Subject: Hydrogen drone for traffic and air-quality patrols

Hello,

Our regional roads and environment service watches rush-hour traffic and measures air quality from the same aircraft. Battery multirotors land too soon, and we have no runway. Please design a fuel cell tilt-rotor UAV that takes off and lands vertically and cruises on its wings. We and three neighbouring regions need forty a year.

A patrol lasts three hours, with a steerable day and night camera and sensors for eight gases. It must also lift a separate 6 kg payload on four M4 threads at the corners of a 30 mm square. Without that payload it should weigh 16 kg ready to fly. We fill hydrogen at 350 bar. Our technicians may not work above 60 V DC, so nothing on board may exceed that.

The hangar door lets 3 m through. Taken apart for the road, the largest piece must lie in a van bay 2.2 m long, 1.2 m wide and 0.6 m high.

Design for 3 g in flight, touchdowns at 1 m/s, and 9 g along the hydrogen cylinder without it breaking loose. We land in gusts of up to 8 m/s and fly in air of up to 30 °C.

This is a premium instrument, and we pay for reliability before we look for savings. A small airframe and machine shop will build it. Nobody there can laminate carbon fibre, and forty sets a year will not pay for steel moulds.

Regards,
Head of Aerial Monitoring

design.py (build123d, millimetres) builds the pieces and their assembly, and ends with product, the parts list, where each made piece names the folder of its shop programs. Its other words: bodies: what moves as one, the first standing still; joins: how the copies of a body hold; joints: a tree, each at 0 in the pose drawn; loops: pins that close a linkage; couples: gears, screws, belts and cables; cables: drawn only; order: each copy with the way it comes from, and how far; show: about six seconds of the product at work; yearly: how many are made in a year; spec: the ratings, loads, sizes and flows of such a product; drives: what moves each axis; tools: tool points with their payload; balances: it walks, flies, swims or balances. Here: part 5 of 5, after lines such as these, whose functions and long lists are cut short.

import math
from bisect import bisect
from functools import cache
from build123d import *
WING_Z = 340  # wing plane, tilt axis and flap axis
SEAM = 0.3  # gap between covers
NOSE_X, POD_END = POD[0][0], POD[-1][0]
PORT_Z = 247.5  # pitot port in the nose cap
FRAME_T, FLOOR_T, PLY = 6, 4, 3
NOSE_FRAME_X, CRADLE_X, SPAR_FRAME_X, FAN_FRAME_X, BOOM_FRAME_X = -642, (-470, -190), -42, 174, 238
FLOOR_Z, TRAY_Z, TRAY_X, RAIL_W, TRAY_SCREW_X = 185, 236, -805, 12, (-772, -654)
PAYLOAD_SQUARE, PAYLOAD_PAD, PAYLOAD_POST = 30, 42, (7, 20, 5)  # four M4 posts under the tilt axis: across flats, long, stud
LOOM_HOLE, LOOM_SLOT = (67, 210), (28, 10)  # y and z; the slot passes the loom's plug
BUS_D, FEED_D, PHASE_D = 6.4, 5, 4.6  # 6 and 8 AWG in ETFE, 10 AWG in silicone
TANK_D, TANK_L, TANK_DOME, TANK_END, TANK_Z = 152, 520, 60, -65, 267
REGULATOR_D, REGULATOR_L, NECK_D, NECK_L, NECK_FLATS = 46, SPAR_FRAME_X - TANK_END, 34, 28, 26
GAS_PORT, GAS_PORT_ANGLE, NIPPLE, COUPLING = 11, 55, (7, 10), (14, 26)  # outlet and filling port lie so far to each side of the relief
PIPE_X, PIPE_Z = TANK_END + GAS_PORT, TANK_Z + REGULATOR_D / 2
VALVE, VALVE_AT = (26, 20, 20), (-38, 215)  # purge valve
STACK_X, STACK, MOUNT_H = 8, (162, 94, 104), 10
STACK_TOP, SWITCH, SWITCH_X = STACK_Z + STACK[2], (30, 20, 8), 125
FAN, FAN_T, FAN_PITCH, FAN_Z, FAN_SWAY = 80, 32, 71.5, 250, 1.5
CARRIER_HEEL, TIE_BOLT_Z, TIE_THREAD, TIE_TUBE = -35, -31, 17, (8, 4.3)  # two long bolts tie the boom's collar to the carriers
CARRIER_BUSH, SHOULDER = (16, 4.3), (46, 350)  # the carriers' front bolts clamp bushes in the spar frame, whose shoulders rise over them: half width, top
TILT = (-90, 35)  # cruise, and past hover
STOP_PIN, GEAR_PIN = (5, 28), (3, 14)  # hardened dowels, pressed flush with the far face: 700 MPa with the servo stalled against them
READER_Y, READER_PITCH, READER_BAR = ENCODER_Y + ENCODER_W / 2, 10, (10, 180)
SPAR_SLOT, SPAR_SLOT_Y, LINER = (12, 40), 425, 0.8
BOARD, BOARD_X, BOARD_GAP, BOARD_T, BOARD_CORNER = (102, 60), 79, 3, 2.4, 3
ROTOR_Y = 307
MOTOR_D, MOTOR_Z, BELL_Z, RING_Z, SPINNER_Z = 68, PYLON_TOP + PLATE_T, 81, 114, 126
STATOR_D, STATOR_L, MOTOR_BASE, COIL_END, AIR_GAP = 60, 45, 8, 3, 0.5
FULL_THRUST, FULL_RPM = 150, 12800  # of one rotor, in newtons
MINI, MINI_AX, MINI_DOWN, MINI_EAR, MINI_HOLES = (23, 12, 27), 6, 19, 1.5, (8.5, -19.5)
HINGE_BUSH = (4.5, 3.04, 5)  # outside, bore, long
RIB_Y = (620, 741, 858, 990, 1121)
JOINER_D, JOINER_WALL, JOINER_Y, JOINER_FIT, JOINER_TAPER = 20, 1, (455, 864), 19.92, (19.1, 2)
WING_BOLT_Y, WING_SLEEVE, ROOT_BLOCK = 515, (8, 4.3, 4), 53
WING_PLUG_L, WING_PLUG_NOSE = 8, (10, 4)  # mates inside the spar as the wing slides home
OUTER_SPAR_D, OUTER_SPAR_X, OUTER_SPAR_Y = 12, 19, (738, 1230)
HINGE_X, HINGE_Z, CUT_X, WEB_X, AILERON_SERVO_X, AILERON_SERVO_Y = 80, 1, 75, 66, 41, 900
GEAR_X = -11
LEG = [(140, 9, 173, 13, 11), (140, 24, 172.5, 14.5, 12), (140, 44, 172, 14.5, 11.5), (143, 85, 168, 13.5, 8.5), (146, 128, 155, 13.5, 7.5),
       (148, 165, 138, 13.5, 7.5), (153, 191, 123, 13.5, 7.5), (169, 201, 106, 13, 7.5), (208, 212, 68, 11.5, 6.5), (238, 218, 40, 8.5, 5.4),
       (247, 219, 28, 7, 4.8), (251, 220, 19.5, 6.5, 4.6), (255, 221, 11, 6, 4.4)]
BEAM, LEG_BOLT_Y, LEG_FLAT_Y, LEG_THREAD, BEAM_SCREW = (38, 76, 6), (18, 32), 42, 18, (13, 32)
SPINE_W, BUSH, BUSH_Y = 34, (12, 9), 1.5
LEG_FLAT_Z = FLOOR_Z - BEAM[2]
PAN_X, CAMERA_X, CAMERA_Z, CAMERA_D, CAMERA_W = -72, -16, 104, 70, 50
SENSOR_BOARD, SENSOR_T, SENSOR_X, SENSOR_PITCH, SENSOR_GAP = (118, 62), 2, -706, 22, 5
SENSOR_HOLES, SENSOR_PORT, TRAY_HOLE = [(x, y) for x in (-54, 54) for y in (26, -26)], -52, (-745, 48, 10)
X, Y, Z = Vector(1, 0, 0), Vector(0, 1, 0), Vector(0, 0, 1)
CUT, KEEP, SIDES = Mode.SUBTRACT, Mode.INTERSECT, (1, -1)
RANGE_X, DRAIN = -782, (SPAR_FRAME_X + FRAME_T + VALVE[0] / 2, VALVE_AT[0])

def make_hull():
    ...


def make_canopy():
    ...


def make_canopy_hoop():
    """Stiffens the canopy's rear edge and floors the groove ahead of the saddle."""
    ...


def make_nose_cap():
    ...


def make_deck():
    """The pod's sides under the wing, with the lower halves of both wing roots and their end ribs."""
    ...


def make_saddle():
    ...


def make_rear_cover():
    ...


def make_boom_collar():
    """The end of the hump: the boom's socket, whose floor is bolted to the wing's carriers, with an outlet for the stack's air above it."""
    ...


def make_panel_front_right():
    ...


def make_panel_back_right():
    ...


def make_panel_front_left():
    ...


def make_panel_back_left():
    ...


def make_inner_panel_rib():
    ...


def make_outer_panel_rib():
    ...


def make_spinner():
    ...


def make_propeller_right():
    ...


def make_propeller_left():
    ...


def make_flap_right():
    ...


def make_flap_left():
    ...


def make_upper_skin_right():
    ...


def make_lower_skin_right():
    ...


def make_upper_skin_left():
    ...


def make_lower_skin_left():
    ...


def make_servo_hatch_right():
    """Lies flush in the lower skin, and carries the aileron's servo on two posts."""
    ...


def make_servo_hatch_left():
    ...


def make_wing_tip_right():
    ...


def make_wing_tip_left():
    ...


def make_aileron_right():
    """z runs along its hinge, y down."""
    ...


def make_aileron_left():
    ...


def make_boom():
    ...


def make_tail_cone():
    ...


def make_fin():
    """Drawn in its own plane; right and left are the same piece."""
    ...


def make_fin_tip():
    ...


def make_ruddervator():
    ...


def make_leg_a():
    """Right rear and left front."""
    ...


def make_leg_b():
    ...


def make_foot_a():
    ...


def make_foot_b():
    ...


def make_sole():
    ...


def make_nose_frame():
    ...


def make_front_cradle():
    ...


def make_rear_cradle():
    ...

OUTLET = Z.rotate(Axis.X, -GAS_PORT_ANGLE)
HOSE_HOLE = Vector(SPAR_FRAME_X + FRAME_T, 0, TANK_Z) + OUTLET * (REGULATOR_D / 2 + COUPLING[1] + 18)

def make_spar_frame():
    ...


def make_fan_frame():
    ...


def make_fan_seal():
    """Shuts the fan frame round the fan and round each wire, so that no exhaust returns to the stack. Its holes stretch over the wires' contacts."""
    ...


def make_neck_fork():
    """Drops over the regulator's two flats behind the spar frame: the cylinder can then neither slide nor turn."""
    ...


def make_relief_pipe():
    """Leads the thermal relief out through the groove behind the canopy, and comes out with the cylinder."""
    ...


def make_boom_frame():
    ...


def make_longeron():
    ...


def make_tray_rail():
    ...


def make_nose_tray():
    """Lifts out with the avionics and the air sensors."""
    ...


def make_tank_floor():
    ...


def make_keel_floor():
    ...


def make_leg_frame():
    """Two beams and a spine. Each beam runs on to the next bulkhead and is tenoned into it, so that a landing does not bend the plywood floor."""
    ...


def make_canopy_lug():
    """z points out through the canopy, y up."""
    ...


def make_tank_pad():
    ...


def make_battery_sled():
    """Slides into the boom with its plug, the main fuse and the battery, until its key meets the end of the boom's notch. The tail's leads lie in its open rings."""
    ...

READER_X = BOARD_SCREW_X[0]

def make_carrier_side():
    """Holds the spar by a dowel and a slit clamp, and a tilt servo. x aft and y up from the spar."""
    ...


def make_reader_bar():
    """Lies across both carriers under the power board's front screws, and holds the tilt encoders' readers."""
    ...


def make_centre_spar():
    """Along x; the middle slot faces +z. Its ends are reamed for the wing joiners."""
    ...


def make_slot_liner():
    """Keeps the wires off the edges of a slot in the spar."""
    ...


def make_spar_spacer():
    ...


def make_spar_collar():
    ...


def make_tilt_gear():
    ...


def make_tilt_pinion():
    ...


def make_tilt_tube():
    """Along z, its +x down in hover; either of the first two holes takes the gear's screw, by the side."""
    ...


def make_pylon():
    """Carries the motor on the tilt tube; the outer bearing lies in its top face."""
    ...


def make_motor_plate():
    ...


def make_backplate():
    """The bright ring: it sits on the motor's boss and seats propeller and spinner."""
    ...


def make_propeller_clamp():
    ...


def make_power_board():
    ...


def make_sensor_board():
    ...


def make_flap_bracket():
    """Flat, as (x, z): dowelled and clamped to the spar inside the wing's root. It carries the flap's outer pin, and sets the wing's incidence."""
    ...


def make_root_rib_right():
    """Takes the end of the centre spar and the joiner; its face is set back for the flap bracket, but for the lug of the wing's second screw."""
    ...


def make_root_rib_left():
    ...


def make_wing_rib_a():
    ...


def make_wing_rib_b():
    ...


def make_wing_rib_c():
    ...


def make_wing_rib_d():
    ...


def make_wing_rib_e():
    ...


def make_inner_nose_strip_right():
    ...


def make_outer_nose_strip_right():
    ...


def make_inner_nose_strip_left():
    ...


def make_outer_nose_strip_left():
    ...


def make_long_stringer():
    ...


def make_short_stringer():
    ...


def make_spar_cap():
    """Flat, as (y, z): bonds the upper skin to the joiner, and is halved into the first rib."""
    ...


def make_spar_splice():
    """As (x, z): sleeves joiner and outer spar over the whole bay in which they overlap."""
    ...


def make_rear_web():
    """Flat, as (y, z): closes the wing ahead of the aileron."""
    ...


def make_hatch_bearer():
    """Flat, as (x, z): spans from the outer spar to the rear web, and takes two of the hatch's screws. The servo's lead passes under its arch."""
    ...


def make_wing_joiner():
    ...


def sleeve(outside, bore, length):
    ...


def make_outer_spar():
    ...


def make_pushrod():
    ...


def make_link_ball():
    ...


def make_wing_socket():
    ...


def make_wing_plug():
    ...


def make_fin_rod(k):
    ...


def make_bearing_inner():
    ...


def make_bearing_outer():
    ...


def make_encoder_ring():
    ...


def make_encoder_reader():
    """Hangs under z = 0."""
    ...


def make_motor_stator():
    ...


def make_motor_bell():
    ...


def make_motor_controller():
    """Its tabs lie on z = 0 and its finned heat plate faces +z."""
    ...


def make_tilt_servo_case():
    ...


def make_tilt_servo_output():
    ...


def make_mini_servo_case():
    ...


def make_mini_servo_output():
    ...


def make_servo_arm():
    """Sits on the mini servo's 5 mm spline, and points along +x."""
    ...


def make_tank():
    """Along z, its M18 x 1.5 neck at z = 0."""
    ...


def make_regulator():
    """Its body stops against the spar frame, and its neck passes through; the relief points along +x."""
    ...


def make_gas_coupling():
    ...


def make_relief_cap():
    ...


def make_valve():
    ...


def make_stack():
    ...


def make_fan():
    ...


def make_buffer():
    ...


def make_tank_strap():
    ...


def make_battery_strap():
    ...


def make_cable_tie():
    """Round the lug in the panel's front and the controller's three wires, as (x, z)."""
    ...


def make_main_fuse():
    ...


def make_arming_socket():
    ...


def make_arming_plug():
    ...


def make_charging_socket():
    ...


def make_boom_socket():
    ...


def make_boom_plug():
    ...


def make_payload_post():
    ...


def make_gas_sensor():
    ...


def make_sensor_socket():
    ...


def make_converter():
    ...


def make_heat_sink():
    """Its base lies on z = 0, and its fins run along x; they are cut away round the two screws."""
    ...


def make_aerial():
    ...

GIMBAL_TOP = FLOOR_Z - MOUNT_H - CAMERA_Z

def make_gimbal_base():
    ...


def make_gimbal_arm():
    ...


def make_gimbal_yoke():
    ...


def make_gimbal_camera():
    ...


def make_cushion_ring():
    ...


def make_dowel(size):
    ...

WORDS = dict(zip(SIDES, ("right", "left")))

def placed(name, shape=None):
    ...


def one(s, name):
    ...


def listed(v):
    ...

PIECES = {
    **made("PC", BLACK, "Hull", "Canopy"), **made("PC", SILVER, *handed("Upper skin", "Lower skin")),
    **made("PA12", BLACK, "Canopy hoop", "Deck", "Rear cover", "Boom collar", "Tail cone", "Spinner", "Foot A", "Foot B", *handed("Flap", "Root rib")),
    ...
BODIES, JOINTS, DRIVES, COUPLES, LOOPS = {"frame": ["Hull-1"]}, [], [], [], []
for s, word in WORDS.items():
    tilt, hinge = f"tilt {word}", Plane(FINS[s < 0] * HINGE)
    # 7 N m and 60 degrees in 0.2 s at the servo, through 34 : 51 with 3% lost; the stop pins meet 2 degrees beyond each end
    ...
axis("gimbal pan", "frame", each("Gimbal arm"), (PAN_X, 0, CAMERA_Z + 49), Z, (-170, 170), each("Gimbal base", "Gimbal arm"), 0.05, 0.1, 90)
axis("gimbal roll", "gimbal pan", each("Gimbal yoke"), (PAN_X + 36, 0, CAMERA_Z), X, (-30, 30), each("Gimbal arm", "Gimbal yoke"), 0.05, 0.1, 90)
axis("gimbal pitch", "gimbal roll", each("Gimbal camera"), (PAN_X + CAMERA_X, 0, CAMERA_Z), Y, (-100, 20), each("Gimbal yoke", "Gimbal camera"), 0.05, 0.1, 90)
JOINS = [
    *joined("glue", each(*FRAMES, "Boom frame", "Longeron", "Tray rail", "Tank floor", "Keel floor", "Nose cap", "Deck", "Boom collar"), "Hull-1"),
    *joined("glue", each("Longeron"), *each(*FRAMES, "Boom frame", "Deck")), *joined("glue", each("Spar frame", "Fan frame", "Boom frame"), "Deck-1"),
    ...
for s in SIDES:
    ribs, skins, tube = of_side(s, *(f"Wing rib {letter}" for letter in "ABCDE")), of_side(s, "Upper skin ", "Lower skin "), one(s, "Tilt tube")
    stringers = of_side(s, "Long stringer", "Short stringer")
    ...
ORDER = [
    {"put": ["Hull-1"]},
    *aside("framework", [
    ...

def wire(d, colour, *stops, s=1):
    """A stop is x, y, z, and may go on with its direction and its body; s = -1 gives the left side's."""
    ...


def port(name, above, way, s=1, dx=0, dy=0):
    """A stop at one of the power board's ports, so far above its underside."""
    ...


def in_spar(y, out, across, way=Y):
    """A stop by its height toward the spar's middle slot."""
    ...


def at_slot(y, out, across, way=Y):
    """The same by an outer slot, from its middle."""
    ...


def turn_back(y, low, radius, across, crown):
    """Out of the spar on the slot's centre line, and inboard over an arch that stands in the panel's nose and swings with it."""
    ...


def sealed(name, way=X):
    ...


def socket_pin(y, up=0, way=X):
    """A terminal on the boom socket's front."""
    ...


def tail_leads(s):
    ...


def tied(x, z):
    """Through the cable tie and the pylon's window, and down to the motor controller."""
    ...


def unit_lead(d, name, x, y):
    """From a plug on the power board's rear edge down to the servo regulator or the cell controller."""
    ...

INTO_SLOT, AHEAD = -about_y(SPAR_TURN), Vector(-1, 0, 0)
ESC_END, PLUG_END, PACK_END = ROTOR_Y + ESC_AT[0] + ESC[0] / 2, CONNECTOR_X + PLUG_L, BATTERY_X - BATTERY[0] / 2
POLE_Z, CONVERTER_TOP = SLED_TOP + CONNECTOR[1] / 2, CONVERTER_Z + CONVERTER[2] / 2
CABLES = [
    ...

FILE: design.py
    wire(3.4, "black", (160, 11, STACK_TOP, X + Z), sealed("stack minus"), (207, 21, 298), (229, 28.5, 285, X * 0.7 - Z), (234, 28, CONVERTER_TOP, -Z)),
    *(wire(3.4, colour, (227, 19, CONVERTER_TOP, Z + X * 0.4), socket_pin(18, -5), s=s) for s, colour in zip(SIDES, ("black", "red"))),
    unit_lead(4.6, "unit out", 150, 19.5), unit_lead(4, "unit in", 154, 15), unit_lead(4, "controller", 151, -17.5),
    wire(7, "black", port("loom", 9, Z), (76, 0, 385, AHEAD), (18, -2, 385, AHEAD), (-41, -22, 360), (-74, -52, 298), (-98, -64, 240), (-140, -LOOM_HOLE[0], LOOM_HOLE[1], AHEAD),
         (-490, -LOOM_HOLE[0], LOOM_HOLE[1], AHEAD), (-580, -56, 236), (-636, -14, 270, AHEAD), (-676, -8, 255, AHEAD - Z)),
    wire(4, "black", (PAN_X, 0, CAMERA_Z + GIMBAL_TOP, Z), (PAN_X - 1, 4, 189), (-84, 29, 204), (-110, 61, 209), (-150, *LOOM_HOLE, AHEAD), (-490, *LOOM_HOLE, AHEAD),
         (-580, 56, 236), (-636, 24, 268, AHEAD + Y * 0.2), (-682, 46, 253, AHEAD - Z)),
    # avionics
    *(wire(2.4, "grey", (-690, s * 22, 245), (-690, s * 34, 245)) for s in SIDES), *(wire(2.4, "grey", (-738, y, 243), (-728, y, 243)) for y in (14, -14)),
    wire(2.4, "grey", (-758, -1, 243), (-728, -1, 243)),
    wire(2.4, "grey", (RANGE_X, -17.5, 224, -Y), (-764, -42, 221), (TRAY_HOLE[0], -TRAY_HOLE[1], TRAY_Z, Z), (-738, -35, 261), (-720, -15, 255, X * 0.5 + Y * 0.5 - Z)),
    wire(2.4, "grey", (SENSOR_X + SENSOR_PORT, 0, 223, -Z), (-757, 14, 210), (-748, 41, 216), (*TRAY_HOLE[:2], TRAY_Z, Z), (-738, 35, 261), (-720, 15, 255, X * 0.5 - Y * 0.5 - Z)),
    wire(2.4, "white", (NOSE_X + 1, 0, PORT_Z, X), (-838, 0, PORT_Z, X), (-790, -27, 245), (-769, -23, 244), (-754, -14, 244, X + Y * 0.5)),  # pitot tube
    # to the cell controller: fan, converter, pack, load switch, stack, purge valve, cylinder valve, leak sensor
    wire(2.4, "grey", (198, -20, FAN_Z + FAN / 2, Z), sealed("fan", AHEAD), (157, -17.5, 314, AHEAD)),
    wire(2.4, "grey", (227, -3, CONVERTER_TOP, Z), (220, -3, 300), (204, -12, 321), sealed("converter", AHEAD), (157, -17.5, 324, AHEAD)),
    wire(2.4, "grey", socket_pin(0, 5, AHEAD), (227, 0, 296, Z), (225, -1, 320), (204, -13, 328), sealed("battery", AHEAD), (157, -17.5, 331, AHEAD)),
    wire(2.4, "grey", (114, -4, STACK_TOP + SWITCH[2], Z), (114, -13, 320, -Y)),
    wire(2.4, "grey", (128, -22, 320, -Y), (128, -38, STACK_TOP, -Z)),
    wire(2.4, "grey", (118, -22, 319, -Y), (108, -46, 311), (80, -56, 284), (10, -56, 262), (-23, -40, 225, -Z)),
    wire(2.4, "grey", (113, -22, 322, -Y), (105, -37, 317), (86, -42, 309, AHEAD), (0, -42, 309, AHEAD), (-23, -41, 327), (-39, -51, 336, AHEAD - Y * 0.3), (-54, -47, 305, -Z), (-54, -38, 277), (PIPE_X, -REGULATOR_D / 2, TANK_Z, Y)),
    wire(2.4, "grey", (108, -22, 328, -Y), (103, -37, 337), (86, -39, 347, AHEAD), (24, -37, 348, AHEAD), (-5, -35, 368, AHEAD + Z * 0.3), (-34, -22, 373), (-47, -10, 372, Y)),
    # 6 mm gas tube: coupling to stack, stack to purge valve, drain
    wire(6, "blue", (*(Vector(PIPE_X, 0, TANK_Z) + OUTLET * (REGULATOR_D / 2 + COUPLING[1])), OUTLET), (*HOSE_HOLE, X), (22, 67, 278, X), (42, STACK[1] / 2, 278, -Y)),
    wire(6, "blue", (STACK_X, 38, VALVE_AT[1], AHEAD), (DRAIN[0], 7, VALVE_AT[1], -Y), (DRAIN[0], VALVE_AT[0] + VALVE[1] / 2, VALVE_AT[1], -Y)),
    wire(6, "blue", (*DRAIN, VALVE_AT[1] - VALVE[2] / 2), (*DRAIN, 165)),
]
for s in SIDES:
    CABLES += [
        *tail_leads(s),
        wire(2.8, "orange", port("tilt", 4.5, Y, dy=6), (80, 44, 344, -Z), s=s),
        wire(2.4, "orange", port("flap", 4, Y, dy=4), (66, 48, 355), (92, 66, 345), (104, 85.5, 340, Y), s=s),
        wire(2.4, "grey", port("encoder", 4, Y, dy=4), (52, 60, 355), (49, 76, 346), (READER_X + 4, READER_Y, 341, AHEAD), s=s),
        wire(2.2, "orange", port("aileron", 8, Z), (38, 15, 375, AHEAD), in_spar(14.5, 14, 1.5, INTO_SLOT), in_spar(26, 3, 2.5), in_spar(300, 7, -1), at_slot(0, 0, 7.5),
             at_slot(JOINER_Y[0] - SEAM - WING_PLUG_L - SPAR_SLOT_Y, 0, 6.5), s=s),
        wire(2.2, "orange", (5.5, JOINER_Y[0] + WING_PLUG_L, WING_Z, Y), (5.5, JOINER_Y[1], WING_Z, Y), (6, 930, 346), (19, 946, 348.8, X), (39, 943, 343), (47, 931, 340.5, -Y),
             (47, AILERON_SERVO_Y + MINI_DOWN, 340.5, -Y), s=s),
        # these three leave the spar's slot one behind the other, so that each can lean in it as the panel tilts
        wire(2.2, "white", port("throttle", 8, Z), (33.5, 15, 369.8, AHEAD), in_spar(14.5, 14, -1.5, INTO_SLOT), in_spar(24, 3, -2), in_spar(300, 2, 4),
             *turn_back(-26, 0, 8.2, 0, (5, 366, 49)), *tied(0.8, 365.4), s=s),
        wire(FEED_D, "red", port("motor plus", BOARD_T, Z), (39, 7, 378, AHEAD), in_spar(7, 13, 2.5, INTO_SLOT), in_spar(25, -4.5, 2.6), in_spar(200, -5, -1),
             *turn_back(-29, -6.8, 16.5, -2.5, (-4, 391, 58)), *tied(-5.2, 361.6), s=s),
        wire(FEED_D, "black", port("motor minus", BOARD_T, Z), (36.7, 7, 370.6, AHEAD), in_spar(7, 13, -2.5, INTO_SLOT), in_spar(25, -4.5, -2.6), in_spar(200, -1, -5.5),
             *turn_back(-16, -6.8, 16.5, 2.5, (1, 395, 62)), *tied(-0.1, 361.6), s=s),
        *(wire(PHASE_D, "black", (x, ESC_END, 386, Y, "tilt"), (x, 281.4, WING_Z + MOTOR_Z + MOTOR_BASE / 2, Y, "tilt"), s=s) for x in (-5, 0, 5)),
    ]


def moves(**angles):
    """The same move on both sides, by the axis' first word; a pair gives right and left."""
    return {f"{name} {word}": angle[s < 0] if isinstance(angle, tuple) else angle for name, angle in angles.items() for s, word in WORDS.items()}


if __name__ == "__main__":
    assembly = Compound(children=[
        *placed("Hull", make_hull()),  # Hull
        *placed("Canopy", make_canopy()),  # Canopy
        *placed("Canopy hoop", make_canopy_hoop()),  # Canopy hoop
        *placed("Nose cap", make_nose_cap()),  # Nose cap
        *placed("Deck", make_deck()),  # Deck
        *placed("Saddle", make_saddle()),  # Saddle
        *placed("Rear cover", make_rear_cover()),  # Rear cover
        *placed("Boom collar", make_boom_collar()),  # Boom collar
        *placed("Tail cone", make_tail_cone()),  # Tail cone
        *placed("Nose frame", make_nose_frame()),  # Nose frame
        *placed("Front cradle", make_front_cradle()),  # Front cradle
        *placed("Rear cradle", make_rear_cradle()),  # Rear cradle
        *placed("Spar frame", make_spar_frame()),  # Spar frame
        *placed("Fan frame", make_fan_frame()),  # Fan frame
        *placed("Boom frame", make_boom_frame()),  # Boom frame
        *placed("Longeron", make_longeron()),  # Longeron
        *placed("Tray rail", make_tray_rail()),  # Tray rail
        *placed("Tray nut"),  # Tray nut
        *placed("Tray screw"),  # Tray screw
        *placed("Nose tray", make_nose_tray()),  # Nose tray
        *placed("Tank floor", make_tank_floor()),  # Tank floor
        *placed("Keel floor", make_keel_floor()),  # Keel floor
        *placed("Canopy lug", make_canopy_lug()),  # Canopy lug
        *placed("Lug insert"),  # Lug insert
        *placed("Canopy screw"),  # Canopy screw
        *placed("Deck insert"),  # Deck insert
        *placed("Cover screw"),  # Cover screw
        *placed("Leg frame", make_leg_frame()),  # Leg frame
        *placed("Cable bush", sleeve(*BUSH, BEAM[2])),  # Cable bush
        *placed("Beam washer"),  # Beam washer
        *placed("Beam screw"),  # Beam screw
        *placed("Payload post", make_payload_post()),  # Payload post
        *placed("Leg A", make_leg_a()),  # Leg A
        *placed("Leg B", make_leg_b()),  # Leg B
        *placed("Leg bolt"),  # Leg bolt
        *placed("Foot A", make_foot_a()),  # Foot A
        *placed("Foot B", make_foot_b()),  # Foot B
        *placed("Sole", make_sole()),  # Sole
        *placed("Foot pin"),  # Foot pin
        *placed("Tank", make_tank()),  # Tank
        *placed("Regulator", make_regulator()),  # Regulator
        *placed("Relief pipe", make_relief_pipe()),  # Relief pipe
        *placed("Relief cap", make_relief_cap()),  # Relief cap
        *placed("Gas coupling", make_gas_coupling()),  # Gas coupling
        *placed("Neck fork", make_neck_fork()),  # Neck fork
        *placed("Fork screw"),  # Fork screw
        *placed("Tank pad", make_tank_pad()),  # Tank pad
        *placed("Tank strap", make_tank_strap()),  # Tank strap
        *placed("Gas valve", make_valve()),  # Gas valve
        *placed("Valve screw"),  # Valve screw
        *placed("Stack", make_stack()),  # Stack
        *placed("Load switch"),  # Load switch
        *placed("Fan seal", make_fan_seal()),  # Fan seal
        *placed("Rubber buffer", make_buffer()),  # Rubber buffer
        *placed("Buffer screw"),  # Buffer screw
        *placed("Fan", make_fan()),  # Fan
        *placed("Fan screw"),  # Fan screw
        *placed("Converter", make_converter()),  # Converter
        *placed("Heat sink", make_heat_sink()),  # Heat sink
        *placed("Converter screw"),  # Converter screw
        *placed("Converter nut"),  # Converter nut
        *placed("Leak sensor"),  # Leak sensor
        *placed("Servo regulator"),  # Servo regulator
        *placed("Cell controller"),  # Cell controller
        *placed("Arming socket", make_arming_socket()),  # Arming socket
        *placed("Arming plug", make_arming_plug()),  # Arming plug
        *placed("Charging socket", make_charging_socket()),  # Charging socket
        *placed("Boom socket", make_boom_socket()),  # Boom socket
        *placed("Boom plug", make_boom_plug()),  # Boom plug
        *placed("Battery sled", make_battery_sled()),  # Battery sled
        *placed("Battery"),  # Battery
        *placed("Main fuse", make_main_fuse()),  # Main fuse
        *placed("Fuse screw"),  # Fuse screw
        *placed("Battery strap", make_battery_strap()),  # Battery strap
        *placed("Sled insert"),  # Sled insert
        *placed("Keel insert"),  # Keel insert
        *placed("Sled screw"),  # Sled screw
        *placed("Boom bolt"),  # Boom bolt
        *placed("Power board", make_power_board()),  # Power board
        *placed("Board spacer", sleeve(6, 3.2, BOARD_GAP)),  # Board spacer
        *placed("Board screw"),  # Board screw
        *placed("Sensor board", make_sensor_board()),  # Sensor board
        *placed("Sensor socket", make_sensor_socket()),  # Sensor socket
        *placed("Gas sensor", make_gas_sensor()),  # Gas sensor
        *placed("Sensor spacer", sleeve(6, 3.2, SENSOR_GAP)),  # Sensor spacer
        *placed("Sensor screw"),  # Sensor screw
        *placed("Sensor nut"),  # Sensor nut
        *placed("Autopilot"),  # Autopilot
        *placed("Aerial", make_aerial()),  # Aerial
        *placed("Telemetry radio"),  # Telemetry radio
        *placed("Video transmitter"),  # Video transmitter
        *placed("Receiver"),  # Receiver
        *placed("Airspeed sensor"),  # Airspeed sensor
        *placed("Rangefinder"),  # Rangefinder
        *placed("Gimbal base", make_gimbal_base()),  # Gimbal base
        *placed("Gimbal arm", make_gimbal_arm()),  # Gimbal arm
        *placed("Gimbal yoke", make_gimbal_yoke()),  # Gimbal yoke
        *placed("Gimbal camera", make_gimbal_camera()),  # Gimbal camera
        *placed("Carrier side", make_carrier_side()),  # Carrier side
        *placed("Centre spar", make_centre_spar()),  # Centre spar
        *placed("Slot liner", make_slot_liner()),  # Slot liner
        *placed("Clamp screw"),  # Clamp screw
        *placed("Carrier bush", sleeve(*CARRIER_BUSH, FRAME_T)),  # Carrier bush
        *placed("Carrier washer"),  # Carrier washer
        *placed("Carrier bolt"),  # Carrier bolt
        *placed("Tie bolt"),  # Tie bolt
        *placed("Tie tube", sleeve(*TIE_TUBE, BOOM_FRAME_X - FAN_FRAME_X)),  # Tie tube
        *placed("Carrier dowel"),  # Carrier dowel
        *placed("Flap bracket", make_flap_bracket()),  # Flap bracket
        *placed("Bracket dowel"),  # Bracket dowel
        *placed("Bracket screw"),  # Bracket screw
        *placed("Stop pin", make_dowel(STOP_PIN)),  # Stop pin
        *placed("Tilt servo case", make_tilt_servo_case()),  # Tilt servo case
        *placed("Tilt servo output", make_tilt_servo_output()),  # Tilt servo output
        *placed("Tilt servo screw"),  # Tilt servo screw
        *placed("Tilt pinion", make_tilt_pinion()),  # Tilt pinion
        *placed("Pinion washer"),  # Pinion washer
        *placed("Pinion screw"),  # Pinion screw
        *placed("Spar spacer", make_spar_spacer()),  # Spar spacer
        *placed("Spar collar", make_spar_collar()),  # Spar collar
        *placed("Collar screw"),  # Collar screw
        *placed("Cushion ring", make_cushion_ring()),  # Cushion ring
        *placed("Reader bar", make_reader_bar()),  # Reader bar
        *placed("Encoder reader", make_encoder_reader()),  # Encoder reader
        *placed("Reader screw"),  # Reader screw
        *placed("Tilt gear", make_tilt_gear()),  # Tilt gear
        *placed("Gear pin", make_dowel(GEAR_PIN)),  # Gear pin
        *placed("Bearing inner ring", make_bearing_inner()),  # Bearing inner ring
        *placed("Bearing outer ring", make_bearing_outer()),  # Bearing outer ring
        *placed("Tilt tube", make_tilt_tube()),  # Tilt tube
        *placed("Encoder ring", make_encoder_ring()),  # Encoder ring
        *placed("Dog screw"),  # Dog screw
        *placed("Pylon", make_pylon()),  # Pylon
        *placed("Motor plate", make_motor_plate()),  # Motor plate
        *placed("Plate screw"),  # Plate screw
        *placed("Motor stator", make_motor_stator()),  # Motor stator
        *placed("Motor bell", make_motor_bell()),  # Motor bell
        *placed("Motor screw"),  # Motor screw
        *placed("Inner panel rib", make_inner_panel_rib()),  # Inner panel rib
        *placed("Outer panel rib", make_outer_panel_rib()),  # Outer panel rib
        *placed("Motor controller", make_motor_controller()),  # Motor controller
        *placed("Controller screw"),  # Controller screw
        *placed("Cable tie", make_cable_tie()),  # Cable tie
        *placed("Shell insert"),  # Shell insert
        *placed("Shell screw"),  # Shell screw
        *placed("Panel screw"),  # Panel screw
        *placed("Backplate", make_backplate()),  # Backplate
        *placed("Propeller clamp", make_propeller_clamp()),  # Propeller clamp
        *placed("Propeller screw"),  # Propeller screw
        *placed("Spinner", make_spinner()),  # Spinner
        *placed("Spinner screw"),  # Spinner screw
        *placed("Mini servo case", make_mini_servo_case()),  # Mini servo case
        *placed("Mini servo output", make_mini_servo_output()),  # Mini servo output
        *placed("Servo arm", make_servo_arm()),  # Servo arm
        *placed("Spline screw"),  # Spline screw
        *placed("Mini servo screw"),  # Mini servo screw
        *placed("Eye screw"),  # Eye screw
        *placed("Wing rib A", make_wing_rib_a()),  # Wing rib A
        *placed("Wing rib B", make_wing_rib_b()),  # Wing rib B
        *placed("Wing rib C", make_wing_rib_c()),  # Wing rib C
        *placed("Wing rib D", make_wing_rib_d()),  # Wing rib D
        *placed("Wing rib E", make_wing_rib_e()),  # Wing rib E
        *placed("Rear web", make_rear_web()),  # Rear web
        *placed("Wing joiner", make_wing_joiner()),  # Wing joiner
        *placed("Outer spar", make_outer_spar()),  # Outer spar
        *placed("Wing sleeve", sleeve(*WING_SLEEVE)),  # Wing sleeve
        *placed("Wing bolt"),  # Wing bolt
        *placed("Wing nut"),  # Wing nut
        *placed("Wing screw"),  # Wing screw
        *placed("Incidence pin"),  # Incidence pin
        *placed("Wing socket", make_wing_socket()),  # Wing socket
        *placed("Wing plug", make_wing_plug()),  # Wing plug
        *placed("Long stringer", make_long_stringer()),  # Long stringer
        *placed("Short stringer", make_short_stringer()),  # Short stringer
        *placed("Spar cap", make_spar_cap()),  # Spar cap
        *placed("Spar splice", make_spar_splice()),  # Spar splice
        *placed("Hatch bearer", make_hatch_bearer()),  # Hatch bearer
        *placed("Hatch screw"),  # Hatch screw
        *placed("Flap pin"),  # Flap pin
        *placed("Aileron pin"),  # Aileron pin
        *placed("Pushrod", make_pushrod()),  # Pushrod
        *placed("Link ball", make_link_ball()),  # Link ball
        *placed("Link nut"),  # Link nut
        *placed("Aileron bush", sleeve(*HINGE_BUSH)),  # Aileron bush
        *placed("Arm screw"),  # Arm screw
        *placed("Horn screw"),  # Horn screw
        *placed("Boom", make_boom()),  # Boom
        *placed("Fin", make_fin()),  # Fin
        *placed("Fin tip", make_fin_tip()),  # Fin tip
        *placed("Fin screw"),  # Fin screw
        *placed("Ruddervator", make_ruddervator()),  # Ruddervator
        *placed("Ruddervator pin"),  # Ruddervator pin
        *placed("Ruddervator bush", sleeve(*HINGE_BUSH)),  # Ruddervator bush
        *placed("Front fin rod", make_fin_rod(0)),  # Front fin rod
        *placed("Rear fin rod", make_fin_rod(1)),  # Rear fin rod
        *placed("Upper skin right", make_upper_skin_right()),  # Upper skin right
        *placed("Lower skin right", make_lower_skin_right()),  # Lower skin right
        *placed("Root rib right", make_root_rib_right()),  # Root rib right
        *placed("Inner nose strip right", make_inner_nose_strip_right()),  # Inner nose strip right
        *placed("Outer nose strip right", make_outer_nose_strip_right()),  # Outer nose strip right
        *placed("Wing tip right", make_wing_tip_right()),  # Wing tip right
        *placed("Servo hatch right", make_servo_hatch_right()),  # Servo hatch right
        *placed("Panel front right", make_panel_front_right()),  # Panel front right
        *placed("Panel back right", make_panel_back_right()),  # Panel back right
        *placed("Propeller right", make_propeller_right()),  # Propeller right
        *placed("Flap right", make_flap_right()),  # Flap right

        *placed("Aileron right", make_aileron_right()),  # Aileron right
        *placed("Upper skin left", make_upper_skin_left()),  # Upper skin left
        *placed("Lower skin left", make_lower_skin_left()),  # Lower skin left
        *placed("Root rib left", make_root_rib_left()),  # Root rib left
        *placed("Inner nose strip left", make_inner_nose_strip_left()),  # Inner nose strip left
        *placed("Outer nose strip left", make_outer_nose_strip_left()),  # Outer nose strip left
        *placed("Wing tip left", make_wing_tip_left()),  # Wing tip left
        *placed("Servo hatch left", make_servo_hatch_left()),  # Servo hatch left
        *placed("Panel front left", make_panel_front_left()),  # Panel front left
        *placed("Panel back left", make_panel_back_left()),  # Panel back left
        *placed("Propeller left", make_propeller_left()),  # Propeller left
        *placed("Flap left", make_flap_left()),  # Flap left
        *placed("Aileron left", make_aileron_left()),  # Aileron left
    ])

product = {
    "name": "Fuel cell tilt-rotor UAV", "yearly": 40,
    "pieces": PIECES, "bodies": BODIES, "joins": JOINS, "joints": JOINTS, "couples": COUPLES, "loops": LOOPS,
    "drives": DRIVES, "cables": CABLES, "order": ORDER,
    # its centre of mass hangs below the tilt axis, so that the tilt holds the pitch
    "balances": True,
    # the payload hangs on four posts under the tilt axis
    "tools": [{"on": "Leg frame-1", "at": [0, 0, LEG_FLAT_Z - PAYLOAD_POST[1]], "payload_kg": 6}],
    "show": [
        {"move": {**moves(rotor=720), "gimbal pan": 60}, "seconds": 1, "steady": True},
        {"move": {**moves(rotor=1440, tilt=(12, -12)), "gimbal pan": -60, "gimbal pitch": -45}, "seconds": 1, "steady": True},
        {"move": {**moves(rotor=2520, tilt=TILT[0], flap=TILT[0]), "gimbal pan": 0, "gimbal pitch": -90}, "seconds": 1.5, "steady": True},
        {"move": {**moves(rotor=3060, aileron=(20, -20), ruddervator=25), "gimbal roll": 20}, "seconds": 0.7, "steady": True},
        {"move": {**moves(rotor=3600, aileron=(-20, 20), ruddervator=-25), "gimbal roll": -20}, "seconds": 0.7, "steady": True},
        {"move": {**moves(rotor=4680, tilt=0, flap=0, aileron=0, ruddervator=0), "gimbal roll": 0, "gimbal pitch": 0}, "seconds": 1.5, "steady": True}],
    # The stack carries the cruise, about four hours on one filling, and charges the pack for the landing
    # Loads: 3 g on the wings and on the payload, a landing at 1 m/s, 9 g along the cylinder, the rotors' full thrust, and the stalled tilt servo
    "spec": {"grams": 16000, "size": [1933, 2600, 537], "volts": 58, "loads": [
        *({"on": one(s, "Wing joiner"), "newtons": 158, "way": listed(Z), "at": [0, s * RIB_Y[2], WING_Z]} for s in SIDES),
        {"on": "Outer spar-1", "newtons": 65, "way": listed(Z), "at": [OUTER_SPAR_X, 1050, WING_Z + HINGE_Z]},
        {"on": "Leg frame-1", "newtons": 177, "way": listed(-Z), "at": [0, 0, LEG_FLAT_Z]},
        {"on": "Leg A-1", "newtons": 365, "way": listed(Z), "at": [GEAR_X + LEG[-1][0], *LEG[-1][1:3]]},
        {"on": "Regulator-1", "newtons": 310, "way": listed(-X), "at": [TANK_END, 0, TANK_Z]},
        *({"on": one(s, "Motor plate"), "newtons": FULL_THRUST, "way": listed(Z), "at": [0, s * ROTOR_Y, WING_Z + MOTOR_Z]} for s in SIDES),
        *({"joint": f"tilt {word}", "newton_metres": 10.1} for word in WORDS.values())]},
}
